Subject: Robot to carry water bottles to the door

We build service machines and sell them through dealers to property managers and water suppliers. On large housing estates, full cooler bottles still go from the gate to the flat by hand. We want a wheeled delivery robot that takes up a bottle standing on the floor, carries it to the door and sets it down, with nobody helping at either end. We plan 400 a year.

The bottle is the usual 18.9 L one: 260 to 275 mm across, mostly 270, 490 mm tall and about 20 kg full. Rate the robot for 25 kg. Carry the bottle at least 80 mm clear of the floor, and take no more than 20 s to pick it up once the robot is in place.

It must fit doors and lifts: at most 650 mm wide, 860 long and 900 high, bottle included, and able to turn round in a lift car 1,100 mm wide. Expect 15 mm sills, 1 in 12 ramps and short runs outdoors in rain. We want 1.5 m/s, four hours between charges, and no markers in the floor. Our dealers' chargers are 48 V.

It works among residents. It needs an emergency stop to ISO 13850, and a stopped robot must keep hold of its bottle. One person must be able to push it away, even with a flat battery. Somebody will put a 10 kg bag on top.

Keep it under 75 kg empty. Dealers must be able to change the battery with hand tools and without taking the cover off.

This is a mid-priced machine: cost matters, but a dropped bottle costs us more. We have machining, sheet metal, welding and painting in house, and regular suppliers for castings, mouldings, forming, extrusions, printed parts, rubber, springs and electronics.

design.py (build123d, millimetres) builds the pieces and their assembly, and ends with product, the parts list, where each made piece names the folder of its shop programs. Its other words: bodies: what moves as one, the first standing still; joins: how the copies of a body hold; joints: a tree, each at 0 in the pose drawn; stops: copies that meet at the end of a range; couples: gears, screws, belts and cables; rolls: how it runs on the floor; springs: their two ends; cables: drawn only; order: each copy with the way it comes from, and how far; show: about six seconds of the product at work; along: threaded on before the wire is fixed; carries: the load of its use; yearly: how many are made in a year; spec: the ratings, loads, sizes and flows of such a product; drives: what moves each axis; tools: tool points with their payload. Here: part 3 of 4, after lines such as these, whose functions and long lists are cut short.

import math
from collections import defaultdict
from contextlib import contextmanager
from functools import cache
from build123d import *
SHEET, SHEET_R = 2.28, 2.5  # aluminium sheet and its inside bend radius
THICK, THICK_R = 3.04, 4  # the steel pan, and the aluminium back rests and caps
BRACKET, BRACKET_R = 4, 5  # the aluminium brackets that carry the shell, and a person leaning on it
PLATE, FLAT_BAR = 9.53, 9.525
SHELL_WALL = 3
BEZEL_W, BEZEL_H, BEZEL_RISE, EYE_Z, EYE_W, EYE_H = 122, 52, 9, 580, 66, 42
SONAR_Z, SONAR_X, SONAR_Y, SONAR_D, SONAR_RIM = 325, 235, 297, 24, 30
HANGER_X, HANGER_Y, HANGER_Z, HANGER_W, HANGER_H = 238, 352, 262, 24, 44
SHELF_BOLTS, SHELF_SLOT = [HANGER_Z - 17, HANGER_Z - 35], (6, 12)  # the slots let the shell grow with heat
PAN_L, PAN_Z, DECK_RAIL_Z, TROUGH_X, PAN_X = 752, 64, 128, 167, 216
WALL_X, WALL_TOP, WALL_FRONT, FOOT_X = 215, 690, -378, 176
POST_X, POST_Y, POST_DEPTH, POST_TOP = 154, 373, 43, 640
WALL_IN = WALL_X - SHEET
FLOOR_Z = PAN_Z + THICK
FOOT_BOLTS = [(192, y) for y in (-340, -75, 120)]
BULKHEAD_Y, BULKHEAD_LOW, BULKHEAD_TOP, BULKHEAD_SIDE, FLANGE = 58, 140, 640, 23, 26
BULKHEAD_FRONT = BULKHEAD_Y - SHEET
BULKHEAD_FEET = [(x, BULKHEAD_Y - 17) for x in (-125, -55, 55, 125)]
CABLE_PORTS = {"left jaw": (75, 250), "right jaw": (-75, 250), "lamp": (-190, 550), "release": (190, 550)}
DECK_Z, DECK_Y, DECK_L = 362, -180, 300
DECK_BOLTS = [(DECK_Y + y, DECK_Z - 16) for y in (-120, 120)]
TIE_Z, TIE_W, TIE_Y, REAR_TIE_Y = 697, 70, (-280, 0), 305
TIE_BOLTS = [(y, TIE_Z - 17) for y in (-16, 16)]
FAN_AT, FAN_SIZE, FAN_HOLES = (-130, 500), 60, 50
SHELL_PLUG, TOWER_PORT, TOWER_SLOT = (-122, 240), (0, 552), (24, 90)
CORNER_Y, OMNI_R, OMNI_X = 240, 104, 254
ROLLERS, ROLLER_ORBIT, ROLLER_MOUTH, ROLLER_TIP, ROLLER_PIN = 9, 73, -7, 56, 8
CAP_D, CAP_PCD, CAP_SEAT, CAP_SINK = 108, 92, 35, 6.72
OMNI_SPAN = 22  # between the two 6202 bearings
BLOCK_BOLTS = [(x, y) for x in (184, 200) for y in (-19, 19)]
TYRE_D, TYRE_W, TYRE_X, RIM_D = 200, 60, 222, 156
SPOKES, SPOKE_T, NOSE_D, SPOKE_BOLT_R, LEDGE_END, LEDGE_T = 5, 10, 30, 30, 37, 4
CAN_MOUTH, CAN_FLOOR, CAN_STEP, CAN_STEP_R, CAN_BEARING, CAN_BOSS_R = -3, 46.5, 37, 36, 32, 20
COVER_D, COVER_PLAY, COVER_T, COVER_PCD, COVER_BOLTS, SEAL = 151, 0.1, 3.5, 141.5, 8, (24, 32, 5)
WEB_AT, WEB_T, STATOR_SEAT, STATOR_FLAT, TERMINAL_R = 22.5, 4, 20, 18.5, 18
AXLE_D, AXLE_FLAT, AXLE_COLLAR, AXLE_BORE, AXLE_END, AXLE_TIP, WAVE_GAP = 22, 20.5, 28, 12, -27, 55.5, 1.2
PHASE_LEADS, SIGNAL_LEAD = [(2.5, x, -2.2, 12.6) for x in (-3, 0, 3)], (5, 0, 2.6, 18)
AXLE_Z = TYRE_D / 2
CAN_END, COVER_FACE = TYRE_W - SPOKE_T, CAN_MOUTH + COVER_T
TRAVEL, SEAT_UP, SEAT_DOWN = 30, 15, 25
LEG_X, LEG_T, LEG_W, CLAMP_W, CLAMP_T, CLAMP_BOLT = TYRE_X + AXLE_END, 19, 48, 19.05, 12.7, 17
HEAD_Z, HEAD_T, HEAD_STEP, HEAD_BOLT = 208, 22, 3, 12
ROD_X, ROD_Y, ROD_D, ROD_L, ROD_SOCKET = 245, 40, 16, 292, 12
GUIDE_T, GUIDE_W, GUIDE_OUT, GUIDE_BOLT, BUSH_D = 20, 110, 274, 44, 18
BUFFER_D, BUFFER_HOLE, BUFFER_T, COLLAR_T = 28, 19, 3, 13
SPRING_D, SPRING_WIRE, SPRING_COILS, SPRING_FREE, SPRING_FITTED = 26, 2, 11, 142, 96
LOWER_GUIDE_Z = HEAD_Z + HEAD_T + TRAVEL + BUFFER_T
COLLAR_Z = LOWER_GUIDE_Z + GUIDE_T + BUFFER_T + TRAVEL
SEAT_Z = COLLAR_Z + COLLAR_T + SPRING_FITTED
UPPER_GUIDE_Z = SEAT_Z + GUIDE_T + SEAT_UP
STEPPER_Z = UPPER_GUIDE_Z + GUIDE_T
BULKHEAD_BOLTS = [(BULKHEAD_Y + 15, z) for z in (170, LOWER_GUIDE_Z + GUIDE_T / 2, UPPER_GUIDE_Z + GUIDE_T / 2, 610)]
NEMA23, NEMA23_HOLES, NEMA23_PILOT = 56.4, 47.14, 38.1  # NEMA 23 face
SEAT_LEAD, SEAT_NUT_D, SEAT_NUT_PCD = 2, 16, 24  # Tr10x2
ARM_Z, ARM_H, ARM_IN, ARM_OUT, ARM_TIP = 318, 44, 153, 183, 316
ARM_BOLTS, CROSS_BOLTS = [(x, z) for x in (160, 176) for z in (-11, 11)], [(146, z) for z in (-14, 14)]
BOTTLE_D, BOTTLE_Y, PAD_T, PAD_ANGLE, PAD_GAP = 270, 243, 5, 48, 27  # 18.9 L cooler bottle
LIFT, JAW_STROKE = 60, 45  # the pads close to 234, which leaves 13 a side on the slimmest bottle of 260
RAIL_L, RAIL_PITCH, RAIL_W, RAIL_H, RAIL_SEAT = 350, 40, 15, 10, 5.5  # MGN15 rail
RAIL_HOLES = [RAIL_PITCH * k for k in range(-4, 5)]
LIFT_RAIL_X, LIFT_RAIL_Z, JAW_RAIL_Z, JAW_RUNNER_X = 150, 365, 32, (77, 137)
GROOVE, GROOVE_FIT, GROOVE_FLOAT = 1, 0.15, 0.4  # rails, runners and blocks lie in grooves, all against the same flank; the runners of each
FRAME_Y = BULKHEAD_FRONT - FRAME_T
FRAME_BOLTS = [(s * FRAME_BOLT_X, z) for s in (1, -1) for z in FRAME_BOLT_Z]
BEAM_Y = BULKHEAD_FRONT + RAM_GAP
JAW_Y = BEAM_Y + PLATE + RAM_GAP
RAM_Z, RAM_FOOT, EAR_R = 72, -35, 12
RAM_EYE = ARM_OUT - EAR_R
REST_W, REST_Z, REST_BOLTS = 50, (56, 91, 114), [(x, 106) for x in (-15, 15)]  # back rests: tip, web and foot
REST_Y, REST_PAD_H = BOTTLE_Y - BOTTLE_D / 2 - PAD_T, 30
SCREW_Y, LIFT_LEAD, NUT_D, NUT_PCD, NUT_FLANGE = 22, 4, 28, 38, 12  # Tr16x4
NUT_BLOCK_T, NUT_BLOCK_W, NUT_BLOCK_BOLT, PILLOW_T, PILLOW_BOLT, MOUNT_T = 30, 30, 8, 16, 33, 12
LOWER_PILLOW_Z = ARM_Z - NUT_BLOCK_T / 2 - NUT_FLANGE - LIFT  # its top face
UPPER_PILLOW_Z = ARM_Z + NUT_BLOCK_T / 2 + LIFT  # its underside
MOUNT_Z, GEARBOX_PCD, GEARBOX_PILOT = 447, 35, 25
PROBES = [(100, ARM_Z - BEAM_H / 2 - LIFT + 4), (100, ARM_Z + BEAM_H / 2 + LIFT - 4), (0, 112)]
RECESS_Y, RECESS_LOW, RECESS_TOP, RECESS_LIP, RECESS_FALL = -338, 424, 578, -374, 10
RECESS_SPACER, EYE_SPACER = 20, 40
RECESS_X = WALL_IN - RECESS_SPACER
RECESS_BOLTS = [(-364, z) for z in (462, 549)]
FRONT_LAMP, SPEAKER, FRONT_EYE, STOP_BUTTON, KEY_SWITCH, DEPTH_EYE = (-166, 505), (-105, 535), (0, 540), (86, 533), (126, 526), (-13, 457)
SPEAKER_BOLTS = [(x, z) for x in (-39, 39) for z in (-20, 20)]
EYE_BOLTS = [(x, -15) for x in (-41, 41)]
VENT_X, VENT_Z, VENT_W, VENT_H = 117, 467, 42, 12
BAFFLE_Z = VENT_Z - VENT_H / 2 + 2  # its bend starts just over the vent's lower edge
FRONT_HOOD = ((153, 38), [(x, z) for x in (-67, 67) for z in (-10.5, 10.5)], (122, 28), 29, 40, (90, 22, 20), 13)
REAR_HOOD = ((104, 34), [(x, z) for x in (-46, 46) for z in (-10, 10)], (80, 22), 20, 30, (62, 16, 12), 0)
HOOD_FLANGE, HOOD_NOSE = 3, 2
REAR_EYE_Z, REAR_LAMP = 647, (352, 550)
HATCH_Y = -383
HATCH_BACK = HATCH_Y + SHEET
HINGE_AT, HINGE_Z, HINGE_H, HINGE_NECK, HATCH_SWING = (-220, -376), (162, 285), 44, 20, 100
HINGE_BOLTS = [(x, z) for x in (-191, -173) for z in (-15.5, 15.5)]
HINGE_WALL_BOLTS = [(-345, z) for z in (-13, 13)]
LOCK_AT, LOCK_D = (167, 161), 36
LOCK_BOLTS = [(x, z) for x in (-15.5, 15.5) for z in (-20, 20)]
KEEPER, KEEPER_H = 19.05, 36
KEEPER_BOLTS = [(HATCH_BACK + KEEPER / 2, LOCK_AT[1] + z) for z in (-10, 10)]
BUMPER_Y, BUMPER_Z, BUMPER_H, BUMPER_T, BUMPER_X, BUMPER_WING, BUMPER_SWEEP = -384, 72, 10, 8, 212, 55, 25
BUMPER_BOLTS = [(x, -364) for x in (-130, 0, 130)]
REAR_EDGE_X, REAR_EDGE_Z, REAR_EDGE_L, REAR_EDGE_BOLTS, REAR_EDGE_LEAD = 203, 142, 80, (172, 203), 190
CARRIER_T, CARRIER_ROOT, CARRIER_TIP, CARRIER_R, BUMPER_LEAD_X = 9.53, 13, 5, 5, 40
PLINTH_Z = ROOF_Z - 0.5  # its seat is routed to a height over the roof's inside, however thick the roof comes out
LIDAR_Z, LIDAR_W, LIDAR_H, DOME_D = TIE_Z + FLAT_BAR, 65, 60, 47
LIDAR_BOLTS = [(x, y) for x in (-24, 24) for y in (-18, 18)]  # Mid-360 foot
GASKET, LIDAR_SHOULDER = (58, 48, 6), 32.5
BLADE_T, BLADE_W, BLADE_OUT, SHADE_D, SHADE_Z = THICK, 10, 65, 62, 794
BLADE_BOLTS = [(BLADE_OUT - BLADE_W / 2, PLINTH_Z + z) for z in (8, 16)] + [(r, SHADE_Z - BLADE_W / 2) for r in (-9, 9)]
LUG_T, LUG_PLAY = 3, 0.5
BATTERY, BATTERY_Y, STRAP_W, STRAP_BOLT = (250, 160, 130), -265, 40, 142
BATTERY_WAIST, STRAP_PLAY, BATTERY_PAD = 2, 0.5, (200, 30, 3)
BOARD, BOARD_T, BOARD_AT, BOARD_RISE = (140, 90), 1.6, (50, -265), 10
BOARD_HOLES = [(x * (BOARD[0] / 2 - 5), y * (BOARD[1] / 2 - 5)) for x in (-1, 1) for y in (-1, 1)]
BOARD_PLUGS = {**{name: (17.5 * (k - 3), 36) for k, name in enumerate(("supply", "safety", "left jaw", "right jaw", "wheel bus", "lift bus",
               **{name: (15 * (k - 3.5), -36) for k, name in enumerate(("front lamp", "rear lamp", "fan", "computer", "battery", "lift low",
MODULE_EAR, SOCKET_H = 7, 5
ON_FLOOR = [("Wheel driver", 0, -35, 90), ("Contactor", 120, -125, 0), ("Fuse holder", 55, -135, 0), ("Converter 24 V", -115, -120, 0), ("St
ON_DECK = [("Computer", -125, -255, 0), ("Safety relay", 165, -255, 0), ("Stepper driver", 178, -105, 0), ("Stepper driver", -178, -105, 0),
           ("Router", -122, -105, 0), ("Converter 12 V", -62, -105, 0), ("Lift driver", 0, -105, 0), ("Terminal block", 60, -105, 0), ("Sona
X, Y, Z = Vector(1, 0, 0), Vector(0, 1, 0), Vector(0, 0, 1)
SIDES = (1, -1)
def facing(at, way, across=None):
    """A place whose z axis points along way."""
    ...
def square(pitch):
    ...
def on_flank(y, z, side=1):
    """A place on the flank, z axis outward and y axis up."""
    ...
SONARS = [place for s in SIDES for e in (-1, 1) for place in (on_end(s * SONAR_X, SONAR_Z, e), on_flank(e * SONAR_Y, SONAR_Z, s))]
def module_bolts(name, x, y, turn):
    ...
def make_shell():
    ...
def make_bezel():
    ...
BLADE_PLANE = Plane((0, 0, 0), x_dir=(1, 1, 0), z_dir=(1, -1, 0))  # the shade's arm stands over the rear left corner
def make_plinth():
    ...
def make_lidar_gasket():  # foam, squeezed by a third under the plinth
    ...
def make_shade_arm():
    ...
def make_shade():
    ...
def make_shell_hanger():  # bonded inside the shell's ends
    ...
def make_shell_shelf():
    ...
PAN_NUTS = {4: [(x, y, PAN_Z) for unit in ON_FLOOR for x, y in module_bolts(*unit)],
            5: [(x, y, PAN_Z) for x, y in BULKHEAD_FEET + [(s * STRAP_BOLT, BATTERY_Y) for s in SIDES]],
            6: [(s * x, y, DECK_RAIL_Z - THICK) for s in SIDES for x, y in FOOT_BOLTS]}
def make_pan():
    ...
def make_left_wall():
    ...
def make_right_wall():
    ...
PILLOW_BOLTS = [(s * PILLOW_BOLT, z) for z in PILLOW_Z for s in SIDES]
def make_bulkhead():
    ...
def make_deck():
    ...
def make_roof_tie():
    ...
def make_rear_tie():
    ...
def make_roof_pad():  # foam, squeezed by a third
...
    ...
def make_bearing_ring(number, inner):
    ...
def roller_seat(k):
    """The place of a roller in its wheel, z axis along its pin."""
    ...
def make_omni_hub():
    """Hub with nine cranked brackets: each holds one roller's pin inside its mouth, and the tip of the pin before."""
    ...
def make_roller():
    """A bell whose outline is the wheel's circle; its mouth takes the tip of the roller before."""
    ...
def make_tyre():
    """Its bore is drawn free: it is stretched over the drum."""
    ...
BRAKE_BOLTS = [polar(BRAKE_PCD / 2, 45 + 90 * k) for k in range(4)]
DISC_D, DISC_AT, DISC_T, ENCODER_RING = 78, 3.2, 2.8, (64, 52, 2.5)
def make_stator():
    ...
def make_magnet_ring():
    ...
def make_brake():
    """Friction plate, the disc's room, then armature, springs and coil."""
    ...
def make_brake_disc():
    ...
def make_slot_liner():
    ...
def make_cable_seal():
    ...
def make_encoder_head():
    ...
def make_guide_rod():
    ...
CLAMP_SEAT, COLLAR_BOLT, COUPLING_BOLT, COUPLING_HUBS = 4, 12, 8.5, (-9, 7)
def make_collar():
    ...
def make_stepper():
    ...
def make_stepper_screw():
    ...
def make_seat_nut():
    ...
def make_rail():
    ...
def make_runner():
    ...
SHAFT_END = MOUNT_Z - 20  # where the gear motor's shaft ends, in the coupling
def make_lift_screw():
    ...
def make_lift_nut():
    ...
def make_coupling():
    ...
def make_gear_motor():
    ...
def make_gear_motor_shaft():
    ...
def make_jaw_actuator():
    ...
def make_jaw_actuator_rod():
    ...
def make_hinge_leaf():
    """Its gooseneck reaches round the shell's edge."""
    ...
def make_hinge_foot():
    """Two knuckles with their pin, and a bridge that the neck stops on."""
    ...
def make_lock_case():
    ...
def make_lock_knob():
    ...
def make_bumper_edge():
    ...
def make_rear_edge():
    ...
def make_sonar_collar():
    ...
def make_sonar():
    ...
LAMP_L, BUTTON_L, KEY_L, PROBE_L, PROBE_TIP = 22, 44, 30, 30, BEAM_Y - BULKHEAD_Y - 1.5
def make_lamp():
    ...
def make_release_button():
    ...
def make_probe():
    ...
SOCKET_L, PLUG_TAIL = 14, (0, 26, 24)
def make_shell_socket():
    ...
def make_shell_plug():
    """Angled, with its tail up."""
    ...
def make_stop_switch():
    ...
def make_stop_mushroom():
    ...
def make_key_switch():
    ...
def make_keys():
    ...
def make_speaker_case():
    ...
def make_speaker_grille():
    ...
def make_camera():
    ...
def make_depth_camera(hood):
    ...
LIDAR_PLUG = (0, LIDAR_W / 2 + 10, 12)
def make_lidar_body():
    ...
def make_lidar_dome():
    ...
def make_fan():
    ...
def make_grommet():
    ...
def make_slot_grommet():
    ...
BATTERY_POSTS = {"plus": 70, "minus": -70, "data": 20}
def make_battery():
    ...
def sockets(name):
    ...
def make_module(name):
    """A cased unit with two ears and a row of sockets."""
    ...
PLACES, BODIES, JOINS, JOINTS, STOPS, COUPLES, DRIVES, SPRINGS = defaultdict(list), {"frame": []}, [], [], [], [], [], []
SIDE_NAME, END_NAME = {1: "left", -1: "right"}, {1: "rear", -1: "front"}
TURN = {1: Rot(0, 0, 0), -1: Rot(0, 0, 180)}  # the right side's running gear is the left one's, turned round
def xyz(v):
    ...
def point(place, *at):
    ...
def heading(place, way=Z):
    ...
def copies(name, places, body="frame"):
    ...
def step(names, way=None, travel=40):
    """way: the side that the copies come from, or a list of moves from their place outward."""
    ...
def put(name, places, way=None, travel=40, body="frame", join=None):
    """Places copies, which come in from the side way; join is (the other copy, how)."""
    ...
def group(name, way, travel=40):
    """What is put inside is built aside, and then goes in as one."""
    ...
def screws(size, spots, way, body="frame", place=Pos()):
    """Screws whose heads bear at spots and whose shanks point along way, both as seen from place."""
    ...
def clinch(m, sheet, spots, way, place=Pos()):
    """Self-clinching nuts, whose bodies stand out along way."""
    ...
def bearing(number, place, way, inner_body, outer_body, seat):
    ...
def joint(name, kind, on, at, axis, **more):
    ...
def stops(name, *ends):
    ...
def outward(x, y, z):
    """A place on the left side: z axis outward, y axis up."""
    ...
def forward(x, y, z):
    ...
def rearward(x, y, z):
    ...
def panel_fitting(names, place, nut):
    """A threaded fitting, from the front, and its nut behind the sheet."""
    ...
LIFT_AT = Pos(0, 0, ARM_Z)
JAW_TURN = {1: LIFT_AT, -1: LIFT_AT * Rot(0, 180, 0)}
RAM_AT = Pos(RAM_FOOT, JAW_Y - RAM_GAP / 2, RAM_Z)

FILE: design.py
def lay_lift():
    """The bulkhead with the lift frame on its front: the rails stand through to the bay, and the screw drive stays ahead."""
    bulkhead = put("Bulkhead", Pos())
    for s in SIDES:
        clinch(5, bulkhead, [(s * (WALL_IN - SHEET), y, z) for y, z in BULKHEAD_BOLTS], -s * X)
    put("Grommet", [facing((x, BULKHEAD_FRONT, z), Y) for x, z in CABLE_PORTS.values()], Y, 10, join=(bulkhead, "snap"))
    for name, (x, z) in zip(("Limit switch", "Limit switch", "Bottle sensor"), PROBES):
        panel_fitting([name], rearward(x, BULKHEAD_Y, z), "Thin nut M8")
    with group("lift frame", -Y, 60):
        put("Lift frame", Pos(0, FRAME_Y, 0))
        for s in SIDES:
            rail = facing((s * LIFT_RAIL_X, BULKHEAD_FRONT - GROOVE, LIFT_RAIL_Z), Y, Z)
            put("Rail", rail, Y, 20)
            screws("Cap screw M3x12", [(x, 0, RAIL_SEAT) for x in RAIL_HOLES], -Z, place=rail)
            for e in (-1, 1):
                put("Runner", rail * Pos(ARM_Z + e * JAW_RAIL_Z - LIFT_RAIL_Z, 0, 0), Z, 300, "lift")
    screws("Button screw M4x10", [(x, BULKHEAD_Y, z) for x, z in FRAME_BOLTS], -Y)
    axis = Pos(0, SCREW_Y, 0)
    with group("screw drive", -Y, 90):
        nut_at = axis * Pos(0, 0, ARM_Z - NUT_BLOCK_T / 2)
        screw, nut = copies("Lift screw", axis, "lift screw") + copies("Lift nut", nut_at, "lift")
        step([screw, nut])
        block = put("Nut block", nut_at, Z, 140, "lift")
        screws("Cap screw M5x16", [(x, y, 6 - NUT_FLANGE) for x, y in NUT_BOLTS], Z, "lift", nut_at)
        pillows = []
        for s, face in ((-1, LOWER_PILLOW_Z), (1, UPPER_PILLOW_Z)):
            at = axis * Pos(0, 0, face) * Rot(0, 90 + 90 * s, 0)
            with group(f"screw bearing {len(pillows) + 1}", s * Z, 50):
                pillows.append(put("Screw block", at * Pos(0, 0, -PILLOW_T)))
                JOINS.append([bearing(6001, at * Pos(0, 0, -9), -s * Z, "lift screw", "frame", pillows[-1]), screw, "press"])
        coupling = put("Coupling", axis * Pos(0, 0, SHAFT_END), Z, 30, "lift screw", (screw, "clamp"))
        with group("lift motor", Z, 30):
            mount = axis * Pos(0, 0, MOUNT_Z)
            put("Motor mount", mount)
            motor, shaft = copies("Gear motor", mount * Pos(0, 0, MOUNT_T)) + copies("Gear motor shaft", mount * Pos(0, 0, MOUNT_T), "lift screw")
            step([motor, shaft], Z, 50)
            screws("Cap screw M4x18", [(x, y, 0) for x, y in GEARBOX_BOLTS], Z, place=mount)
        screws("Cap screw M3x10", [(CLAMP_SEAT, COUPLING_BOLT, SHAFT_END + z) for z in COUPLING_HUBS], -X, "lift screw", axis)
        JOINS.append([coupling, shaft, "clamp"])
    screws("Button screw M5x20", [(x, BULKHEAD_Y, z) for x, z in PILLOW_BOLTS], -Y)
    with group("beam", Y, 40):
        put("Beam", LIFT_AT * Pos(0, BEAM_Y, 0), body="lift")
        rails = [LIFT_AT * facing((0, BEAM_Y + PLATE - GROOVE, e * JAW_RAIL_Z), Y, X) for e in SIDES]
        for rail in rails:
            put("Rail", rail, Y, 20, "lift")
            screws("Cap screw M3x12", [(x, 0, RAIL_SEAT) for x in RAIL_HOLES], -Z, "lift", rail)
    screws("Button screw M3x12", [(x, BEAM_Y + PLATE, z) for x, z in BEAM_BOLTS], -Y, "lift", LIFT_AT)
    screws("Cap screw M6x20", [(s * NUT_BLOCK_BOLT, BEAM_Y + PLATE, 0) for s in SIDES], -Y, "lift", LIFT_AT)
    joint("lift", "slide", "frame", (0, SCREW_Y, ARM_Z), Z, range=[-LIFT, LIFT])
    joint("lift screw", "hinge", "frame", (0, SCREW_Y, ARM_Z), Z)
    COUPLES.append({"follows": "lift screw", "drive": "lift", "ratio": -360 / LIFT_LEAD, "between": [screw, nut], "unit": True})
    stops("lift", (-LIFT, nut, pillows[0]), (LIFT, block, pillows[1]))
    # 0.19 N m x 10 x 0.8 on a Tr16x4 screw of 36% efficiency; 300 rpm. The screw barely locks itself, so the motor has a brake.
    DRIVES.append({"joint": "lift", "by": [motor, shaft], "rated": 850, "peak": 1700, "speed": 20, "brake": True})
    for s in SIDES:
        jaw, at = SIDE_NAME[s] + " jaw", JAW_TURN[s]
        for x in JAW_RUNNER_X:
            put("Runner", [rail * Pos(s * x, 0, 0) for rail in rails], s * X, 150, jaw)
        case, rod = copies("Jaw actuator", at * RAM_AT, "lift") + copies("Jaw actuator rod", at * RAM_AT, jaw)
        step([case, rod], Y, 40)
        screws("Cap screw M5x20", [(RAM_FOOT, JAW_Y - 2, RAM_Z)], -Y, "lift", at)
        with group(jaw, Y, 40):
            put("Jaw plate", at * Pos(0, JAW_Y, 0), body=jaw)
            put("Arm root", at, Y, 20, jaw)
            screws("Cap screw M5x20", [(x, JAW_Y, z) for x, z in ARM_BOLTS], Y, jaw, at)
            arm = put("Arm", at, s * X, 30, jaw)
            screws("Button screw M6x30", [(ARM_IN, y, z) for y, z in CROSS_BOLTS], X, jaw, at)
            put("Pad", at * Pos(PAD_GAP, BOTTLE_Y, 0), -s * X, 30, jaw, (arm, "glue"))
        screws("Button screw M3x12", [(x, JAW_Y + PLATE, z) for x, z in JAW_BOLTS], -Y, jaw, at)
        screws("Button screw M5x20", [(RAM_EYE, JAW_Y + PLATE, RAM_Z)], -Y, jaw, at)
        with group(("upper" if s > 0 else "lower") + " back rest", Y, 40):
            rest = put("Back rest", at, body="lift")
            put("Rest pad", at * rearward(0, REST_Y, REST_Z[0] + REST_PAD_H / 2), Y, 10, "lift", (rest, "glue"))
        screws("Button screw M4x12", [(x, BEAM_Y + PLATE + THICK, z) for x, z in REST_BOLTS], -Y, "lift", at)
        joint(jaw, "slide", "lift", point(at, sum(JAW_RUNNER_X) / 2, JAW_Y, 0), -s * X, range=[0, JAW_STROKE])
        stops(jaw, (0, rod, case), (JAW_STROKE, rod, case))
        # 2 x 550 N on rubber hold three times a 25 kg bottle dry (friction 0.7), and 1.3 times wet (0.3); the jaw gives 2 of its spare stroke, the bottle's wall may take the rest
        DRIVES.append({"joint": jaw, "by": [case, rod], "rated": 550, "peak": 650, "speed": 10})

def lay_tower(s):
    """One suspension: head and rods, guides, springs, and the driven seat."""
    carriage, seat_body, rotor = (f"{SIDE_NAME[s]} {word}" for word in ("suspension", "preload", "preload screw"))
    level = lambda z: TURN[s] * Pos(ROD_X, 0, z)
    on_rods = lambda z: [level(z) * Pos(x, y, 0) for x, y in RODS]

    def bushed(name, z, body):
        block = put(name, level(z), body=body)
        put("Bush", on_rods(z), Z, 25, body, (block, "press"))
        return block

    head = put("Head", level(HEAD_Z), body=carriage)
    rods = put("Guide rod", on_rods(HEAD_Z + HEAD_T - ROD_SOCKET), Z, 20, carriage)
    screws("Button screw M8x25", [(x, y, 0) for x, y in RODS], Z, carriage, level(HEAD_Z))
    put("Leg", TURN[s] * outward(LEG_X, 0, AXLE_Z), -Z, 20, carriage)
    screws("Cap screw M8x35", [(LEG_X + LEG_T / 2, e * HEAD_BOLT, HEAD_Z + HEAD_T) for e in SIDES], -Z, carriage, TURN[s])
    with group(f"{SIDE_NAME[s]} lower guide", Z, 270):
        lower = bushed("Lower guide", LOWER_GUIDE_Z, "frame")
        under = put("Buffer", on_rods(LOWER_GUIDE_Z - BUFFER_T), -Z, 10, join=(lower, "glue"))
        over = put("Buffer", on_rods(LOWER_GUIDE_Z + GUIDE_T), Z, 10, join=(lower, "glue"))
    collars = put("Collar", on_rods(COLLAR_Z), Z, 210, carriage)
    for at in on_rods(COLLAR_Z):
        screws("Cap screw M5x12", [(CLAMP_SEAT, COLLAR_BOLT, COLLAR_T / 2)], -X, carriage, at)
    JOINS.extend([collar, rod, "clamp"] for collar, rod in zip(collars, rods))
    for spring, at in zip(put("Spring", on_rods(COLLAR_Z + COLLAR_T), Z, 200, carriage), on_rods(COLLAR_Z + COLLAR_T)):
        SPRINGS.append({"copy": spring, "from": [carriage, xyz(at.position)], "to": [seat_body, xyz(point(at, 0, 0, SPRING_FITTED))]})
    with group(f"{SIDE_NAME[s]} spring seat", Z, 100):
        seat = bushed("Spring seat", SEAT_Z, seat_body)
    with group(f"{SIDE_NAME[s]} upper guide", Z, 70):
        upper = bushed("Upper guide", UPPER_GUIDE_Z, "frame")
    plate = TURN[s] * outward(GUIDE_OUT, 0, LOWER_GUIDE_Z + GUIDE_T / 2)
    put("Tower plate", plate, s * X, 20)
    screws("Button screw M5x10", [(e * ROD_Y, v, SHEET) for e in SIDES for v in (0, UPPER_GUIDE_Z - LOWER_GUIDE_Z)], -Z, place=plate)
    motor, screw, nut = copies("Stepper", level(STEPPER_Z)) + copies("Stepper screw", level(STEPPER_Z), rotor) + copies("Seat nut", level(SEAT_Z + GUIDE_T), seat_body)
    step([motor, screw, nut], Z, 130)
    screws("Cap screw M4x12", [(x, y, 5) for x, y in square(NEMA23_HOLES)], -Z, place=level(STEPPER_Z))
    screws("Cap screw M3x25", [(x, y, 0) for x, y in SEAT_NUT_BOLTS], Z, seat_body, level(SEAT_Z))
    joint(carriage, "slide", "frame", level(COLLAR_Z).position, Z, range=[-TRAVEL, TRAVEL])
    joint(seat_body, "slide", "frame", level(SEAT_Z).position, Z, range=[-SEAT_DOWN, SEAT_UP])
    joint(rotor, "hinge", "frame", level(STEPPER_Z).position, Z)
    COUPLES.append({"follows": rotor, "drive": seat_body, "ratio": -360 / SEAT_LEAD, "between": [screw, nut], "unit": True})
    stops(carriage, (-TRAVEL, collars[0], over[0]), (TRAVEL, head, under[0]))
    stops(seat_body, (-SEAT_DOWN, nut, screw), (SEAT_UP, seat, upper))
    # 0.6 N m at 450 rpm on a Tr10x2 screw of 33% efficiency
    DRIVES.append({"joint": seat_body, "by": [motor, screw], "rated": 600, "peak": 900, "speed": 15})


def flank_camera(s):
    return TURN[s] * outward(WALL_X + EYE_SPACER, 0, EYE_Z)


def shell_plug(s):
    return facing((s * WALL_X, *SHELL_PLUG), s * X, s * Y)


FAN_PLACE = facing((WALL_IN, *FAN_AT), -X, Y)
REAR_LAMP_AT, RELEASE_AT = (facing((s * POST_X, *REAR_LAMP), -s * X, Y) for s in (-1, 1))


def lay_wall(s):
    wall = put(f"{SIDE_NAME[s].title()} wall", Pos())
    shelf_bolts = [(e * HANGER_Y, z) for e in SIDES for z in SHELF_BOLTS]
    clinch(5, wall, [(s * WALL_IN, y, z) for y, z in shelf_bolts], -s * X)
    put("Shell shelf", [TURN[s] * Pos(WALL_X, e * HANGER_Y, HANGER_Z) for e in SIDES], s * X, 20)
    screws("Button screw M5x10", [(s * (WALL_X + BRACKET), y, z) for y, z in shelf_bolts], -s * X)
    put("Slot grommet", TURN[s] * outward(WALL_IN, *TOWER_PORT), s * X, 10, join=(wall, "snap"))
    panel_fitting(["Shell socket", "Shell plug"], shell_plug(s), "Thin nut M12")
    with group(f"{SIDE_NAME[s]} tower", s * X, 80):
        lay_tower(s)
    screws("Button screw M6x12", [(WALL_IN, e * GUIDE_BOLT, z + GUIDE_T / 2) for e in SIDES for z in (LOWER_GUIDE_Z, UPPER_GUIDE_Z)], X, place=TURN[s])
    eye = flank_camera(s)
    put("Spacer M4x40", [eye * Pos(x, y, -EYE_SPACER) for x, y in EYE_BOLTS], s * X, 20)
    screws("Button screw M4x8", [(x, y, -EYE_SPACER - SHEET) for x, y in EYE_BOLTS], Z, place=eye)
    put("Camera", eye, s * X, 20)
    screws("Button screw M4x8", [(x, y, 3) for x, y in EYE_BOLTS], -Z, place=eye)
    if s > 0:
        put("Fan", FAN_PLACE, -X, 30)
        screws("Button screw M4x8", [(x, y, -SHEET) for x, y in square(FAN_HOLES)], Z, place=FAN_PLACE)
        put("Keeper", Pos(WALL_IN - KEEPER / 2, HATCH_BACK + KEEPER / 2, LOCK_AT[1]), -X, 30)
        screws("Button screw M4x10", [(WALL_X, y, z) for y, z in KEEPER_BOLTS], -X)
    name, at = ("Release button", RELEASE_AT) if s > 0 else ("Lamp", REAR_LAMP_AT)
    step(copies(name, at), -s * X, 40)
    put("Thin nut M12", at * Pos(0, 0, -SHEET - 4), s * X, 24)
    post_face = facing((s * REAR_EDGE_X, POST_Y, REAR_EDGE_Z), Y, -s * X)
    with group(f"{SIDE_NAME[s]} rear edge", Y, 40):
        carrier = put("Edge carrier", post_face)
        put("Lead sleeve", forward(s * REAR_EDGE_LEAD, POST_Y + CLAMP_T, REAR_EDGE_Z), -Y, 20, join=(carrier, "press"))
        put("Rear edge", post_face * Pos(0, 0, CLAMP_T), Y, 30, join=(carrier, "glue"))
    screws("Button screw M5x10", [(s * x, POST_Y - SHEET, REAR_EDGE_Z) for x in REAR_EDGE_BOLTS], Y)


def hub_place(s):
    return TURN[s] * outward(TYRE_X, 0, AXLE_Z)


def lay_hub_motor(s):
    carriage, wheel, at = SIDE_NAME[s] + " suspension", SIDE_NAME[s] + " wheel", hub_place(s)
    spun, out = at * Rot(0, 0, -8), s * X
    with group(wheel, out, 70):
        axle = put("Motor axle", at, body=carriage)
        put("Slot liner", at, -Z, 15, carriage, (axle, "glue"))
        put("Cable seal", at, -out, 15, carriage, (axle, "press"))
        with group(wheel + " stator", out, 50):
            stator = put("Stator", at, body=carriage)
            put("Encoder head", at, out, 15, carriage, (stator, "glue"))
            step(copies("Brake", at, carriage) + copies("Brake disc", spun, wheel), -out, 30)
            screws("Button screw M4x10", [(x, y, WEB_AT + WEB_T) for x, y in BRAKE_BOLTS], -Z, carriage, at)
        JOINS.append([stator, axle, "press"])
        with group(wheel + " cover", -out, 60):
            cover = put("Motor cover", spun, body=wheel)
            bearing(6805, spun, out, carriage, wheel, cover)
            put("Shaft seal", spun * Pos(0, 0, SEAL_AT), -out, 15, wheel, (cover, "press"))
        put("Wave washer", at * Pos(0, 0, AXLE_SHOULDER), out, 30, carriage)  # the 6002 slides on its journal, and this takes up the end play
        with group(wheel + " rotor", out, 70):
            can = put("Motor can", spun, body=wheel)
            bearing(6002, spun * Pos(0, 0, CAN_BEARING), -out, carriage, wheel, can)
            put("Encoder ring", spun, -out, 50, wheel, (can, "glue"))
            magnets = put("Magnet ring", spun, -out, 50, wheel, (can, "glue"))
        screws("Countersunk screw M3x10", [(x, y, CAN_MOUTH) for x, y in COVER_SPOTS], Z, wheel, spun)  # the can goes on with liquid gasket
        tyre = put("Tyre", spun, out, 70, wheel, (can, "press"))
        put("Spoke face", spun * Pos(0, 0, CAN_END), out, 20, wheel)
        screws("Black screw M4x12", [(x, y, CAN_END + LEDGE_T) for x, y in SPOKE_SPOTS], -Z, wheel, spun)
    clamp = TURN[s] * Pos(LEG_X + LEG_T / 2, 0, AXLE_Z + CLAMP_FACE - CLAMP_T) * Rot(0, 0, 90)
    put("Axle clamp", clamp, -Z, 20, carriage)
    screws("Cap screw M6x25", [(e * CLAMP_BOLT, 0, 0) for e in SIDES], Z, carriage, clamp)
    joint(wheel, "hinge", carriage, point(at, 0, 0, TYRE_W / 2), X)
    DRIVES.append({"joint": wheel, "by": [stator, magnets], "rated": 7, "peak": 18, "speed": 1500, "brake": True})
    return [wheel, tyre]


def lay_corner(s, e):
    wheel, out = f"{END_NAME[e]} {SIDE_NAME[s]} wheel", s * X
    along = lambda x: TURN[s] * outward(x, s * e * CORNER_Y, OMNI_R)
    put("Axle block", along(WEB_X), out, 60)
    screws("Button screw M6x16", [(x, s * e * CORNER_Y + y, DECK_RAIL_Z + SHEET) for x, y in BLOCK_BOLTS], -Z, place=TURN[s])
    axle = put("Stub axle", along(PAN_X), out, 60)
    screws("Button screw M8x20", [(0, 0, 0)], Z, place=along(TROUGH_X))
    at = along(OMNI_X) * Rot(0, 0, -6)
    with group(wheel, out, 80):
        hub, = copies("Omni hub", at, wheel)
        rollers = [copies("Roller", at * roller_seat(k), f"{wheel} roller {k + 1}")[0] for k in range(ROLLERS)]
        step([hub, *rollers])
        bearing(6202, at * Pos(0, 0, -OMNI_SPAN / 2 - 11), -out, "frame", wheel, hub)
        put("Bearing spacer", at * Pos(0, 0, -OMNI_SPAN / 2), out, 60)
        bearing(6202, at * Pos(0, 0, OMNI_SPAN / 2), out, "frame", wheel, hub)
    put("Axle washer", at * Pos(0, 0, OMNI_SPAN / 2 + 11), out, 30)
    screws("Button screw M8x16", [(0, 0, OMNI_SPAN / 2 + 13)], -Z, place=at)
    put("Hub cap", at * Pos(0, 0, CAP_SEAT), out, 20, wheel)
    screws("Countersunk screw M3x8", [(x, y, CAP_SEAT + THICK) for x, y in CAP_BOLTS], -Z, wheel, at)
    joint(wheel, "hinge", "frame", at.position, X)
    for k in range(ROLLERS):
        joint(f"{wheel} roller {k + 1}", "hinge", wheel, point(at * roller_seat(k), 0, 0, 38), heading(at * roller_seat(k)))
    return [wheel, *rollers]


def lay_modules(units, z):
    for name, x, y, turn in units:
        put(name, Pos(x, y, z) * Rot(0, 0, turn), Z, 80)
    screws("Button screw M4x8", [(x, y, z + 2) for unit in units for x, y in module_bolts(*unit)], -Z)


BOARD_Z = DECK_Z - SHEET + BOARD_RISE


def lay_deck():
    deck = put("Deck", Pos(0, DECK_Y, DECK_Z))
    for s in SIDES:
        clinch(5, deck, [(s * (WALL_IN - SHEET), y, z) for y, z in DECK_BOLTS], -s * X)
    clinch(4, deck, [(x, y, DECK_Z - SHEET) for unit in ON_DECK for x, y in module_bolts(*unit)], -Z)
    corners = [(BOARD_AT[0] + x, BOARD_AT[1] + y) for x, y in BOARD_HOLES]
    put("Standoff", [Pos(x, y, DECK_Z - SHEET) for x, y in corners], -Z, 15, join=(deck, "press"))
    lay_modules(ON_DECK, DECK_Z)
    put("Control board", Pos(*BOARD_AT, BOARD_Z), Z, 30)
    screws("Button screw M3x8", [(x, y, BOARD_Z + BOARD_T) for x, y in corners], -Z)


def on_panel(at):
    return forward(at[0], RECESS_Y, at[1])


def lay_depth_camera(name, hood, at, sheet):
    nose = at * hood_nose(hood)
    clinch(3, sheet, [(x, y, -SHEET) for x, y in hood[1]], -Z, at)
    with group(name.lower() + " depth camera", heading(at), 40):
        housing = put(name + " housing", at)
        put(name + " depth camera", nose, heading(nose, -Z), 60, join=(housing, "glue"))
    screws("Button screw M3x8", [(x, y, HOOD_FLANGE) for x, y in hood[1]], -Z, place=at)


def lay_front_panel():
    panel = put("Front panel", Pos())
    clinch(4, panel, [(x, y, -SHEET) for x, y in EYE_BOLTS], -Z, on_panel(FRONT_EYE))
    clinch(3, panel, [(x, y, -SHEET) for x, y in SPEAKER_BOLTS], -Z, on_panel(SPEAKER))
    put("Vent baffle", [Pos(s * VENT_X, RECESS_Y + SHEET, BAFFLE_Z) for s in SIDES], Y, 20, join=(panel, "glue"))
    for s in SIDES:
        put("Spacer M4x20", [facing((s * RECESS_X, y, z), s * X) for y, z in RECESS_BOLTS], s * X, 20)
        screws("Button screw M4x8", [(s * (RECESS_X - SHEET), y, z) for y, z in RECESS_BOLTS], s * X)
    panel_fitting(["Lamp"], on_panel(FRONT_LAMP), "Thin nut M12")
    panel_fitting(["Stop switch", "Stop mushroom"], on_panel(STOP_BUTTON), "Panel nut M22")
    panel_fitting(["Key switch", "Keys"], on_panel(KEY_SWITCH), "Panel nut M19")
    step(copies("Speaker case", on_panel(SPEAKER)) + copies("Speaker grille", on_panel(SPEAKER)), -Y, 50)
    screws("Button screw M3x6", [(x, y, 2) for x, y in SPEAKER_BOLTS], -Z, place=on_panel(SPEAKER))
    put("Camera", on_panel(FRONT_EYE), -Y, 50)
    screws("Button screw M4x8", [(x, y, 3) for x, y in EYE_BOLTS], -Z, place=on_panel(FRONT_EYE))
    lay_depth_camera("Front", FRONT_HOOD, on_panel(DEPTH_EYE), panel)


REAR_EYE_AT = rearward(0, REAR_TIE_Y + TIE_W / 2, REAR_EYE_Z)


def lay_tie(name, y):
    with group(f"tie at {y}", Z, 100):
        tie = put(name, Pos(0, y, TIE_Z))
        for s in SIDES:
            clinch(5, tie, [(s * (WALL_IN - SHEET), y + dy, z) for dy, z in TIE_BOLTS], -s * X)
        if y == 0:
            put("Lidar base", Pos(0, 0, TIE_Z), Z, 20)
            step(copies("Lidar body", Pos(0, 0, LIDAR_Z)) + copies("Lidar dome", Pos(0, 0, LIDAR_Z)), Z, 20)
            screws("Cap screw M3x16", [(u, v, TIE_Z - SHEET) for u, v in LIDAR_BOLTS], Z)
            put("Lidar gasket", Pos(0, 0, LIDAR_Z + LIDAR_SHOULDER), Z, 30, join=("Lidar body-1", "glue"))
        else:
            put("Roof pad", Pos(0, y, TIE_Z), Z, 10, join=(tie, "glue"))
        if y == REAR_TIE_Y:
            lay_depth_camera("Rear", REAR_HOOD, REAR_EYE_AT, tie)
    wall_screws("Button screw M5x8", [(y + dy, z) for dy, z in TIE_BOLTS])


def wall_screws(size, spots):
    for s in SIDES:
        screws(size, [(s * WALL_X, y, z) for y, z in spots], -s * X)


def lay_battery():
    """Battery and strap go in, and come out, through the hatch."""
    at, out = Pos(0, BATTERY_Y, FLOOR_Z), [0, -240, 0]
    put("Battery", at, [[0, 0, 20], out])
    with group("battery strap", [[0, 0, BATTERY[2] + 5], out]):
        strap = put("Battery strap", at)
        put("Battery pad", at * Pos(0, 0, BATTERY[2] - BATTERY_PAD[2]), -Z, 10, join=(strap, "glue"))
    screws("Button screw M5x8", [(s * STRAP_BOLT, 0, SHEET) for s in SIDES], -Z, place=at)


def lay_hatch():
    lock = Pos(LOCK_AT[0], HATCH_BACK, LOCK_AT[1])
    for z in HINGE_Z:
        foot, leaf = copies("Hinge foot", Pos(*HINGE_AT, z)) + copies("Hinge leaf", Pos(*HINGE_AT, z), "hatch")
        step([foot, leaf], -Y, 60)
        screws("Button screw M4x8", [(-WALL_IN, y, z + dz) for y, dz in HINGE_WALL_BOLTS], -X)
    hatch = put("Hatch", Pos(0, HATCH_Y, 0), -Y, 30, "hatch")
    screws("Button screw M3x6", [(x, HATCH_Y, at + z) for at in HINGE_Z for x, z in HINGE_BOLTS], Y, "hatch")
    case, knob = copies("Lock case", lock, "hatch") + copies("Lock knob", lock, "lock")
    step([case, knob], [[0, 8, 0], [-40, 0, 0], [0, 0, 600]])
    screws("Button screw M3x8", [(x, -SHEET, z) for x, z in LOCK_BOLTS], Y, "hatch", lock)
    joint("hatch", "hinge", "frame", (*HINGE_AT, HINGE_Z[0]), -Z, range=[0, HATCH_SWING], after={"lock": 90}, holds_by="hand")
    joint("lock", "hinge", "hatch", lock.position, -Y, range=[0, 90], holds_by=[case, knob])
    stops("hatch", (0, hatch, "Keeper-1"), (HATCH_SWING, leaf, foot))
    stops("lock", (0, knob, case), (90, knob, case))


def lay_shell():
    shell = put("Shell", Pos())
    for s in SIDES:
        for e in SIDES:
            at = Pos(s * HANGER_X, e * HANGER_Y, HANGER_Z) * TURN[e]
            with group(f"{SIDE_NAME[s]} {END_NAME[e]} hanger", -Z, 70):
                hanger = put("Shell hanger", at)
                clinch(5, hanger, [(0, 0, BRACKET)], Z, at)
            JOINS.append([hanger, shell, "glue"])
        put("Bezel", on_flank(0, EYE_Z, s), s * X, 20, join=(shell, "glue"))
    for at in SONARS:
        step(copies("Sonar collar", at) + copies("Sonar", at), heading(at), 30)
        put("Panel nut M24", at * Pos(0, 0, -SHELL_WALL - 4) * Rot(0, 0, 30), [xyz(heading(at) * -60), [0, 0, -140]])
    put("Plinth", Pos(0, 0, PLINTH_Z), Z, 20, join=(shell, "glue"))
    blade = BLADE_PLANE.location
    put("Shade arm", blade, Z, 30)
    screws("Button screw M3x6", [(r, z, BLADE_T / 2 + LUG_T) for r, z in BLADE_BOLTS[:2]], -Z, place=blade)
    put("Shade", Pos(0, 0, SHADE_Z) * Rot(0, 0, 45), Z, 20)
    screws("Button screw M3x6", [(r, z, BLADE_T / 2 + LUG_T) for r, z in BLADE_BOLTS[2:]], -Z, place=blade)


pan = put("Pan", Pos())
for size, nuts in PAN_NUTS.items():
    clinch(size, pan, nuts, -Z)
with group("bumper", -Y, 40):
    bumper_carrier = put("Bumper carrier", Pos(0, 0, FLOOR_Z))
    put("Lead sleeve", rearward(BUMPER_LEAD_X, BUMPER_Y, BUMPER_Z), Y, 20, join=(bumper_carrier, "press"))
    put("Bumper edge", Pos(0, 0, BUMPER_Z), -Y, 30, join=(bumper_carrier, "glue"))
screws("Button screw M5x10", [(x, y, PAN_Z) for x, y in BUMPER_BOLTS], Z)
lay_modules(ON_FLOOR, FLOOR_Z)
for side in SIDES:
    with group(SIDE_NAME[side] + " wall", side * X, 120):
        lay_wall(side)
    screws("Button screw M6x10", [(side * x, y, DECK_RAIL_Z + SHEET) for x, y in FOOT_BOLTS], -Z)
WHEELS = [lay_hub_motor(side) for side in SIDES] + [lay_corner(side, end) for side in SIDES for end in SIDES]
with group("lift", Z, 640):
    lay_lift()
screws("Button screw M5x8", [(x, y, FLOOR_Z + SHEET) for x, y in BULKHEAD_FEET], -Z)
wall_screws("Button screw M5x8", BULKHEAD_BOLTS)
lay_battery()
lay_hatch()
with group("deck", -Y, 400):
    lay_deck()
wall_screws("Button screw M5x8", DECK_BOLTS)
with group("front panel", -Y, 120):
    lay_front_panel()
wall_screws("Button screw M4x8", RECESS_BOLTS)
for tie_y in TIE_Y:
    lay_tie("Roof tie", tie_y)
lay_tie("Rear tie", REAR_TIE_Y)
with group("shell", Z, 620):
    lay_shell()
screws("Button screw M5x12", [(side * HANGER_X, end * HANGER_Y, HANGER_Z - BRACKET) for side in SIDES for end in SIDES], Z)


# ======== Harness

CABLES = []
LOW_LANE, HIGH_LANE, RISER_Y, ROOF_LANE, LOOP_Z = 250, 462, -12, 654, 150


def cable(d, *corners, finish="black rubber", moving=None):
    """A cable through corners that it rounds with a radius of 3.3 d; moving is (body, how many corners from the start ride on it)."""
    p, body, count = [Vector(c) for c in corners], *(moving or ("frame", 0))
    ways = [(b - a).normalized() for a, b in zip(p, p[1:])]
    on = lambda k: body if k < count else "frame"
    through = [[on(0), xyz(p[0]), xyz(ways[0])]]
    for k, (a, b) in enumerate(zip(ways, ways[1:]), 1):
        back = 3.3 * d * math.tan(math.radians(a.get_angle(b)) / 2)
        through += [[on(k), xyz(p[k] - a * back), xyz(a)], [on(k), xyz(p[k] + b * back), xyz(b)]]
    CABLES.append({"d": d, "finish": finish, "through": through + [[on(len(p)), xyz(p[-1]), xyz(ways[-1])]]})


def socket(name, k, copy=0):
    return point(PLACES[name][copy], *sockets(name)[k]) + Z * SOCKET_H


def plug(name):
    return Vector(BOARD_AT[0] + BOARD_PLUGS[name][0], BOARD_AT[1] + BOARD_PLUGS[name][1], BOARD_Z + BOARD_T)


def post(name):
    return Vector(BATTERY_POSTS[name], BATTERY_Y + BATTERY[1] / 2 - 20, FLOOR_Z + BATTERY[2] + SOCKET_H)


def at_height(p, z):
    return Vector(p.X, p.Y, z)


def down_to(end, *corners):
    """Corners that go on level from the last one, and drop into a socket."""
    return [*corners, at_height(end, Vector(corners[-1]).Z), end]


def arch(d, a, b, lane, **more):
    cable(d, *down_to(b, a, at_height(a, lane + len(CABLES) % 5 * 4)), **more)


def riser(d, a, b, x, **more):
    """From the floor up behind the deck, and down into a socket on it."""
    cable(d, *down_to(b, a, at_height(a, LOW_LANE + 30), (x, RISER_Y, LOW_LANE + 30), (x, RISER_Y, HIGH_LANE + 24)), **more)


def from_panel(d, at, depth, end):
    start = Vector(at[0], RECESS_Y + depth, at[1])
    cable(d, *down_to(end, start, start + Y * 8 * d))


RED = {"finish": "red rubber"}
# Power
cable(6, *down_to(socket("Fuse holder", 1), post("plus"), at_height(post("plus"), LOW_LANE)), **RED)
arch(6, socket("Fuse holder", 2), socket("Contactor", 0), 160, **RED)
arch(6, socket("Contactor", 3), socket("Wheel driver", 2), 170, **RED)
arch(6, post("minus"), socket("Wheel driver", 6), LOW_LANE)
arch(4, post("minus"), socket("Converter 24 V", 0), LOW_LANE - 20)
riser(4, post("minus"), socket("Terminal block", 4), -70)
riser(4, socket("Contactor", 2), socket("Terminal block", 3), 125, **RED)
for k, (end, x) in enumerate(((socket("Fuse holder", 0), 135), (socket("Converter 24 V", 1), -125))):  # to the key switch and back
    key = Vector(KEY_SWITCH[0] + 4 - 8 * k, RECESS_Y + KEY_L, KEY_SWITCH[1])
    cable(3, *down_to(end, key, key + Y * 30, (x, RISER_Y, key.Z), (x, RISER_Y, LOW_LANE + 50)), **RED)
riser(4, socket("Converter 24 V", 2), plug("supply"), -100)
riser(4, socket("Converter 24 V", 3), socket("Converter 12 V", 2), -112)
arch(4, socket("Converter 12 V", 0), socket("Computer", 8), HIGH_LANE)
arch(3, socket("Converter 12 V", 1), socket("Router", 1), HIGH_LANE)
arch(4, socket("Terminal block", 0), socket("Lift driver", 0), HIGH_LANE)
# Stop circuit
from_panel(4, STOP_BUTTON, BUTTON_L, socket("Safety relay", 1))
cable(3, *down_to(socket("Safety relay", 2), (BUMPER_LEAD_X, BUMPER_Y, BUMPER_Z), (BUMPER_LEAD_X, -350, BUMPER_Z), (TROUGH_X - 8, -350, BUMPER_Z),
                  (TROUGH_X - 8, -180, BUMPER_Z), (TROUGH_X - 8, -180, LOW_LANE), (145, RISER_Y, LOW_LANE), (145, RISER_Y, HIGH_LANE)))
riser(3, socket("Contactor", 1), socket("Safety relay", 3), 110)
riser(3, socket("Wheel driver", 4), socket("Safety relay", 4), 90)
arch(3, socket("Safety relay", 5), socket("Lift driver", 5), HIGH_LANE)
for k in range(2):
    arch(3, socket("Safety relay", 7 - k), socket("Stepper driver", 2, k), HIGH_LANE)
arch(4, socket("Safety relay", 0), plug("safety"), HIGH_LANE)
# Brake release
arch(4, socket("Converter 24 V", 4), socket("Standby supply", 0), 140)
arch(4, socket("Standby supply", 2), socket("Wheel driver", 5), 140)
cable(3, *down_to(socket("Standby supply", 1), point(RELEASE_AT, 0, 0, -LAMP_L), (CABLE_PORTS["release"][0], *REAR_LAMP), (CABLE_PORTS["release"][0], 30, REAR_LAMP[1]), (120, 0, REAR_LAMP[1]), (120, 0, LOW_LANE + 10)))
# Drives
for k, s in enumerate(SIDES):
    hub, carriage, ram = hub_place(s), SIDE_NAME[s] + " suspension", JAW_TURN[s] * RAM_AT
    for d, x, y, z in (*PHASE_LEADS, SIGNAL_LEAD):
        end, reach, lane = (1 + 6 * k, 16.5, LOW_LANE - 5) if d == SIGNAL_LEAD[0] else (8 * k, 21, LOW_LANE - 20)
        bend = point(hub, x, y, AXLE_END - reach)
        cable(d, *down_to(socket("Wheel driver", end) + heading(hub, X) * x, point(hub, x, -TERMINAL_R, z), point(hub, x, y, z), bend, at_height(bend, lane)), moving=(carriage, 3))
    cable(1.2, point(hub, 6, -TERMINAL_R - 1.5, WEB_AT - 6), point(hub, 14, -TERMINAL_R - 1.5, WEB_AT - 6), moving=(carriage, 9))  # brake
    cable(1.2, point(hub, 0, -TERMINAL_R - 1.5, WEB_AT), point(hub, 0, -TERMINAL_R - 1.5, WEB_AT + WEB_T), moving=(carriage, 9))  # encoder
    arch(4, socket("Terminal block", 1 + k), socket("Stepper driver", 0, k), HIGH_LANE)
    cable(6, *down_to(socket("Stepper driver", 3, k), (s * (ROD_X - NEMA23 / 2), 0, STEPPER_Z + 42), (s * 178, 0, STEPPER_Z + 42)))
    arch(3, socket("Lift driver", 1 + k), socket("Stepper driver", 1, k), HIGH_LANE)
    lead, (x, z), lane = point(ram, 80, -12, 0), CABLE_PORTS[SIDE_NAME[s] + " jaw"], (BULKHEAD_Y + BEAM_Y) / 2
    cable(4, *down_to(plug(SIDE_NAME[s] + " jaw"), lead, (lead.X, lane, lead.Z - (lead.Y - lane)), (lead.X, lane, LOOP_Z), (x, lane, LOOP_Z), (x, lane, z), (x, RISER_Y, z), (x, RISER_Y, HIGH_LANE + 18)), moving=("lift", 2))  # a hanging loop
cable(6, *down_to(socket("Lift driver", 3), (0, SCREW_Y - 21, MOUNT_Z + 105)))
arch(3, plug("lift bus"), socket("Lift driver", 4), HIGH_LANE)
riser(3, socket("Wheel driver", 3), plug("wheel bus"), 70)
riser(3, post("data"), plug("battery"), 55)
# Sensors, lamps and fan
for name, (x, z) in zip(("lift low", "lift high", "bottle"), PROBES):
    cable(3, *down_to(plug(name), (x, BULKHEAD_Y - PROBE_L, z), (x, RISER_Y, z), (x, RISER_Y, HIGH_LANE + 10)))
for at in SONARS:  # the shell's own looms: the rear ones run through the raised panels, outside the suspension
    start, s = point(at, 0, 0, -22), 1 if at.position.X > 0 else -1
    past_tower = [(s * x, y, SONAR_Z) for x, y in ((268, 85), (282, 55), (282, -55), (268, -85))] if start.Y > 0 else []
    cable(3, *down_to(point(shell_plug(s), *PLUG_TAIL), start, start - heading(at) * 20, *past_tower))
for k, s in enumerate(SIDES):
    start = point(shell_plug(s), 0, 0, -SOCKET_L)
    cable(5, *down_to(socket("Sonar hub", k), start, start - s * X * 40, (s * 155, RISER_Y, start.Z), (s * 155, RISER_Y, HIGH_LANE + 30)))
arch(4, socket("Sonar hub", 2), plug("sonar"), HIGH_LANE)
arch(4, socket("Computer", 7), socket("Router", 0), HIGH_LANE)
arch(3, socket("Computer", 0), plug("computer"), HIGH_LANE)
from_panel(3, FRONT_LAMP, LAMP_L, plug("front lamp"))
from_panel(4, SPEAKER, 0, socket("Computer", 9))
from_panel(4, FRONT_EYE, 0, socket("Computer", 1))
for k, s in enumerate(SIDES):
    cable(4, *down_to(socket("Computer", 3 + k), flank_camera(s).position, (s * 180, 0, EYE_Z)))
front, rear = on_panel(DEPTH_EYE) * hood_nose(FRONT_HOOD), REAR_EYE_AT * hood_nose(REAR_HOOD)
front_back, rear_back = point(front, 0, 0, -HOOD_NOSE - FRONT_HOOD[5][2]), point(rear, 0, 0, -HOOD_NOSE - REAR_HOOD[5][2])
cable(4, *down_to(socket("Computer", 2), front_back, front_back - heading(front) * 35))
cable(4, *down_to(socket("Computer", 5), rear_back, rear_back - heading(rear) * 26, (-60, RISER_Y, ROOF_LANE)))
cable(5, *down_to(socket("Computer", 6), Vector(LIDAR_PLUG) + Z * LIDAR_Z, (0, 64, LIDAR_Z + LIDAR_PLUG[2]), (0, 64, ROOF_LANE)))
cable(3, *down_to(plug("rear lamp"), point(REAR_LAMP_AT, 0, 0, -LAMP_L), (CABLE_PORTS["lamp"][0], *REAR_LAMP), (CABLE_PORTS["lamp"][0], RISER_Y, REAR_LAMP[1])))

cable(3, *down_to(plug("fan"), point(FAN_PLACE, 0, 0, 25), point(FAN_PLACE, 0, 0, 50)))
for s in SIDES:  # the rear edges' leads climb inside the posts, and share the bulkhead's upper grommets
    x, z = s * REAR_EDGE_LEAD, REAR_LAMP[1] + 4
    cable(3, *down_to(socket("Safety relay", 2) + X * 4 * s, (x, POST_Y + CLAMP_T, REAR_EDGE_Z), (x, POST_Y - 13, REAR_EDGE_Z), (x, POST_Y - 13, z), (x, RISER_Y, z)))


def placed(name, piece):
    return [place * piece for place in PLACES[name]]


if __name__ == "__main__":
    assembly = Compound(children=[
        *placed("Pan", make_pan()),  # Pan
        *placed("Clinch nut M4", make_clinch_nut(4)),  # Clinch nut M4
        *placed("Clinch nut M5", make_clinch_nut(5)),  # Clinch nut M5
        *placed("Clinch nut M6", make_clinch_nut(6)),  # Clinch nut M6
        *placed("Bumper carrier", make_bumper_carrier()),  # Bumper carrier
        *placed("Lead sleeve", ring(5, 3, 0, 15)),  # Lead sleeve
        *placed("Bumper edge", make_bumper_edge()),  # Bumper edge
        *placed("Wheel driver", make_module("Wheel driver")),  # Wheel driver
        *placed("Contactor", make_module("Contactor")),  # Contactor
        *placed("Fuse holder", make_module("Fuse holder")),  # Fuse holder
        *placed("Converter 24 V", make_module("Converter 24 V")),  # Converter 24 V
        *placed("Standby supply", make_module("Standby supply")),  # Standby supply
        *placed("Left wall", make_left_wall()),  # Left wall
        *placed("Shell shelf", make_shell_shelf()),  # Shell shelf
        *placed("Slot grommet", make_slot_grommet()),  # Slot grommet
        *placed("Shell socket", make_shell_socket()),  # Shell socket
        *placed("Shell plug", make_shell_plug()),  # Shell plug
        *placed("Thin nut M12", hexagon(14, 12, 4)),  # Thin nut M12
        *placed("Head", make_head()),  # Head
        *placed("Guide rod", make_guide_rod()),  # Guide rod
        *placed("Leg", make_leg()),  # Leg
        *placed("Lower guide", make_lower_guide()),  # Lower guide
        *placed("Bush", ring(BUSH_D + 0.04, ROD_D + 0.04, 0, GUIDE_T)),  # Bush
        *placed("Buffer", make_buffer()),  # Buffer
        *placed("Collar", make_collar()),  # Collar
        *placed("Spring", make_spring()),  # Spring
        *placed("Spring seat", make_spring_seat()),  # Spring seat
        *placed("Upper guide", make_upper_guide()),  # Upper guide
        *placed("Tower plate", make_tower_plate()),  # Tower plate
        *placed("Stepper", make_stepper()),  # Stepper
        *placed("Stepper screw", make_stepper_screw()),  # Stepper screw
        *placed("Seat nut", make_seat_nut()),  # Seat nut
        *placed("Spacer M4x40", hexagon(7, 4, EYE_SPACER)),  # Spacer M4x40
        *placed("Camera", make_camera()),  # Camera
        *placed("Fan", make_fan()),  # Fan
        *placed("Keeper", make_keeper()),  # Keeper
        *placed("Release button", make_release_button()),  # Release button
        *placed("Edge carrier", make_edge_carrier()),  # Edge carrier
        *placed("Rear edge", make_rear_edge()),  # Rear edge
        *placed("Right wall", make_right_wall()),  # Right wall
        *placed("Lamp", make_lamp()),  # Lamp
        *placed("Motor axle", make_motor_axle()),  # Motor axle
        *placed("Slot liner", make_slot_liner()),  # Slot liner
        *placed("Cable seal", make_cable_seal()),  # Cable seal
        *placed("Stator", make_stator()),  # Stator
        *placed("Encoder head", make_encoder_head()),  # Encoder head
        *placed("Brake", make_brake()),  # Brake
        *placed("Brake disc", make_brake_disc()),  # Brake disc
        *placed("Motor can", make_motor_can()),  # Motor can
        *placed("Tyre", make_tyre()),  # Tyre
        *placed("Spoke face", make_spoke_face()),  # Spoke face
        *placed("Bearing 6002 inner", make_bearing_ring(6002, True)),  # Bearing 6002 inner
        *placed("Bearing 6002 outer", make_bearing_ring(6002, False)),  # Bearing 6002 outer
        *placed("Encoder ring", ring(*ENCODER_RING[:2], CAN_STEP - ENCODER_RING[2], CAN_STEP)),  # Encoder ring
        *placed("Magnet ring", make_magnet_ring()),  # Magnet ring
        *placed("Motor cover", make_motor_cover()),  # Motor cover
        *placed("Bearing 6805 inner", make_bearing_ring(6805, True)),  # Bearing 6805 inner
        *placed("Bearing 6805 outer", make_bearing_ring(6805, False)),  # Bearing 6805 outer
        *placed("Shaft seal", ring(SEAL[1] + 0.2, SEAL[0], 0, SEAL[2])),  # Shaft seal
        *placed("Wave washer", ring(20, 15.2, 0, WAVE_GAP)),  # Wave washer
        *placed("Axle clamp", make_axle_clamp()),  # Axle clamp
        *placed("Axle block", make_axle_block()),  # Axle block
        *placed("Stub axle", make_stub_axle()),  # Stub axle
        *placed("Omni hub", make_omni_hub()),  # Omni hub
        *placed("Roller", make_roller()),  # Roller
        *placed("Bearing 6202 inner", make_bearing_ring(6202, True)),  # Bearing 6202 inner
        *placed("Bearing 6202 outer", make_bearing_ring(6202, False)),  # Bearing 6202 outer
        *placed("Bearing spacer", make_bearing_spacer()),  # Bearing spacer
        *placed("Axle washer", ring(20, 8.4, 0, 2)),  # Axle washer
        *placed("Hub cap", make_hub_cap()),  # Hub cap
        *placed("Bulkhead", make_bulkhead()),  # Bulkhead
        *placed("Lift frame", make_lift_frame()),  # Lift frame
        *placed("Rail", make_rail()),  # Rail
        *placed("Runner", make_runner()),  # Runner
        *placed("Grommet", make_grommet()),  # Grommet
        *placed("Limit switch", make_probe()),  # Limit switch
        *placed("Thin nut M8", hexagon(13, 8, 4)),  # Thin nut M8
        *placed("Bottle sensor", make_probe()),  # Bottle sensor
        *placed("Lift screw", make_lift_screw()),  # Lift screw
        *placed("Lift nut", make_lift_nut()),  # Lift nut
        *placed("Nut block", make_nut_block()),  # Nut block
        *placed("Screw block", make_screw_block()),  # Screw block
        *placed("Bearing 6001 inner", make_bearing_ring(6001, True)),  # Bearing 6001 inner
        *placed("Bearing 6001 outer", make_bearing_ring(6001, False)),  # Bearing 6001 outer
        *placed("Coupling", make_coupling()),  # Coupling
        *placed("Motor mount", make_motor_mount()),  # Motor mount
        *placed("Gear motor", make_gear_motor()),  # Gear motor
        *placed("Gear motor shaft", make_gear_motor_shaft()),  # Gear motor shaft
        *placed("Beam", make_beam()),  # Beam
        *placed("Jaw actuator", make_jaw_actuator()),  # Jaw actuator
        *placed("Jaw actuator rod", make_jaw_actuator_rod()),  # Jaw actuator rod
        *placed("Jaw plate", make_jaw_plate()),  # Jaw plate
        *placed("Arm root", make_arm_root()),  # Arm root
        *placed("Arm", make_arm()),  # Arm
        *placed("Pad", make_pad()),  # Pad
        *placed("Back rest", make_back_rest()),  # Back rest
        *placed("Rest pad", make_rest_pad()),  # Rest pad
        *placed("Battery", make_battery()),  # Battery
        *placed("Battery strap", make_battery_strap()),  # Battery strap
        *placed("Battery pad", make_battery_pad()),  # Battery pad
        *placed("Hinge foot", make_hinge_foot()),  # Hinge foot
        *placed("Hinge leaf", make_hinge_leaf()),  # Hinge leaf
        *placed("Hatch", make_hatch()),  # Hatch
        *placed("Lock case", make_lock_case()),  # Lock case
        *placed("Lock knob", make_lock_knob()),  # Lock knob
        *placed("Deck", make_deck()),  # Deck
        *placed("Standoff", ring(4.2, 3, 0, BOARD_RISE)),  # Standoff
        *placed("Computer", make_module("Computer")),  # Computer
        *placed("Safety relay", make_module("Safety relay")),  # Safety relay
        *placed("Stepper driver", make_module("Stepper driver")),  # Stepper driver
        *placed("Router", make_module("Router")),  # Router
        *placed("Converter 12 V", make_module("Converter 12 V")),  # Converter 12 V
        *placed("Lift driver", make_module("Lift driver")),  # Lift driver
        *placed("Terminal block", make_module("Terminal block")),  # Terminal block
        *placed("Sonar hub", make_module("Sonar hub")),  # Sonar hub
        *placed("Control board", make_control_board()),  # Control board
        *placed("Front panel", make_front_panel()),  # Front panel
        *placed("Clinch nut M3", make_clinch_nut(3)),  # Clinch nut M3
        *placed("Vent baffle", make_vent_baffle()),  # Vent baffle
        *placed("Spacer M4x20", hexagon(7, 4, RECESS_SPACER)),  # Spacer M4x20
        *placed("Stop switch", make_stop_switch()),  # Stop switch
        *placed("Stop mushroom", make_stop_mushroom()),  # Stop mushroom
        *placed("Panel nut M22", hexagon(25, 22, 4)),  # Panel nut M22
        *placed("Key switch", make_key_switch()),  # Key switch
        *placed("Keys", make_keys()),  # Keys
        *placed("Panel nut M19", hexagon(22, 19, 4)),  # Panel nut M19
        *placed("Speaker case", make_speaker_case()),  # Speaker case
        *placed("Speaker grille", make_speaker_grille()),  # Speaker grille
        *placed("Front housing", make_front_housing()),  # Front housing
        *placed("Front depth camera", make_depth_camera(FRONT_HOOD)),  # Front depth camera
        *placed("Roof tie", make_roof_tie()),  # Roof tie
        *placed("Roof pad", make_roof_pad()),  # Roof pad
        *placed("Lidar base", make_lidar_base()),  # Lidar base
        *placed("Lidar body", make_lidar_body()),  # Lidar body
        *placed("Lidar dome", make_lidar_dome()),  # Lidar dome
        *placed("Lidar gasket", make_lidar_gasket()),  # Lidar gasket
        *placed("Rear tie", make_rear_tie()),  # Rear tie
        *placed("Rear housing", make_rear_housing()),  # Rear housing
        *placed("Rear depth camera", make_depth_camera(REAR_HOOD)),  # Rear depth camera
        *placed("Shell", make_shell()),  # Shell
        *placed("Shell hanger", make_shell_hanger()),  # Shell hanger
        *placed("Bezel", make_bezel()),  # Bezel
        *placed("Sonar collar", make_sonar_collar()),  # Sonar collar
        *placed("Sonar", make_sonar()),  # Sonar
        *placed("Panel nut M24", hexagon(27, SONAR_D, 4)),  # Panel nut M24
        *placed("Plinth", make_plinth()),  # Plinth
        *placed("Shade arm", make_shade_arm()),  # Shade arm
        *placed("Shade", make_shade()),  # Shade
        *placed("Black screw M4x12", make_screw("ISO7380", 4, 12)),  # Black screw M4x12
        *placed("Button screw M3x12", make_screw("ISO7380", 3, 12)),  # Button screw M3x12
        *placed("Button screw M3x6", make_screw("ISO7380", 3, 6)),  # Button screw M3x6
        *placed("Button screw M3x8", make_screw("ISO7380", 3, 8)),  # Button screw M3x8
        *placed("Button screw M4x10", make_screw("ISO7380", 4, 10)),  # Button screw M4x10
        *placed("Button screw M4x12", make_screw("ISO7380", 4, 12)),  # Button screw M4x12
        *placed("Button screw M4x8", make_screw("ISO7380", 4, 8)),  # Button screw M4x8
        *placed("Button screw M5x10", make_screw("ISO7380", 5, 10)),  # Button screw M5x10
        *placed("Button screw M5x12", make_screw("ISO7380", 5, 12)),  # Button screw M5x12
        *placed("Button screw M5x20", make_screw("ISO7380", 5, 20)),  # Button screw M5x20
        *placed("Button screw M5x8", make_screw("ISO7380", 5, 8)),  # Button screw M5x8
        *placed("Button screw M6x10", make_screw("ISO7380", 6, 10)),  # Button screw M6x10
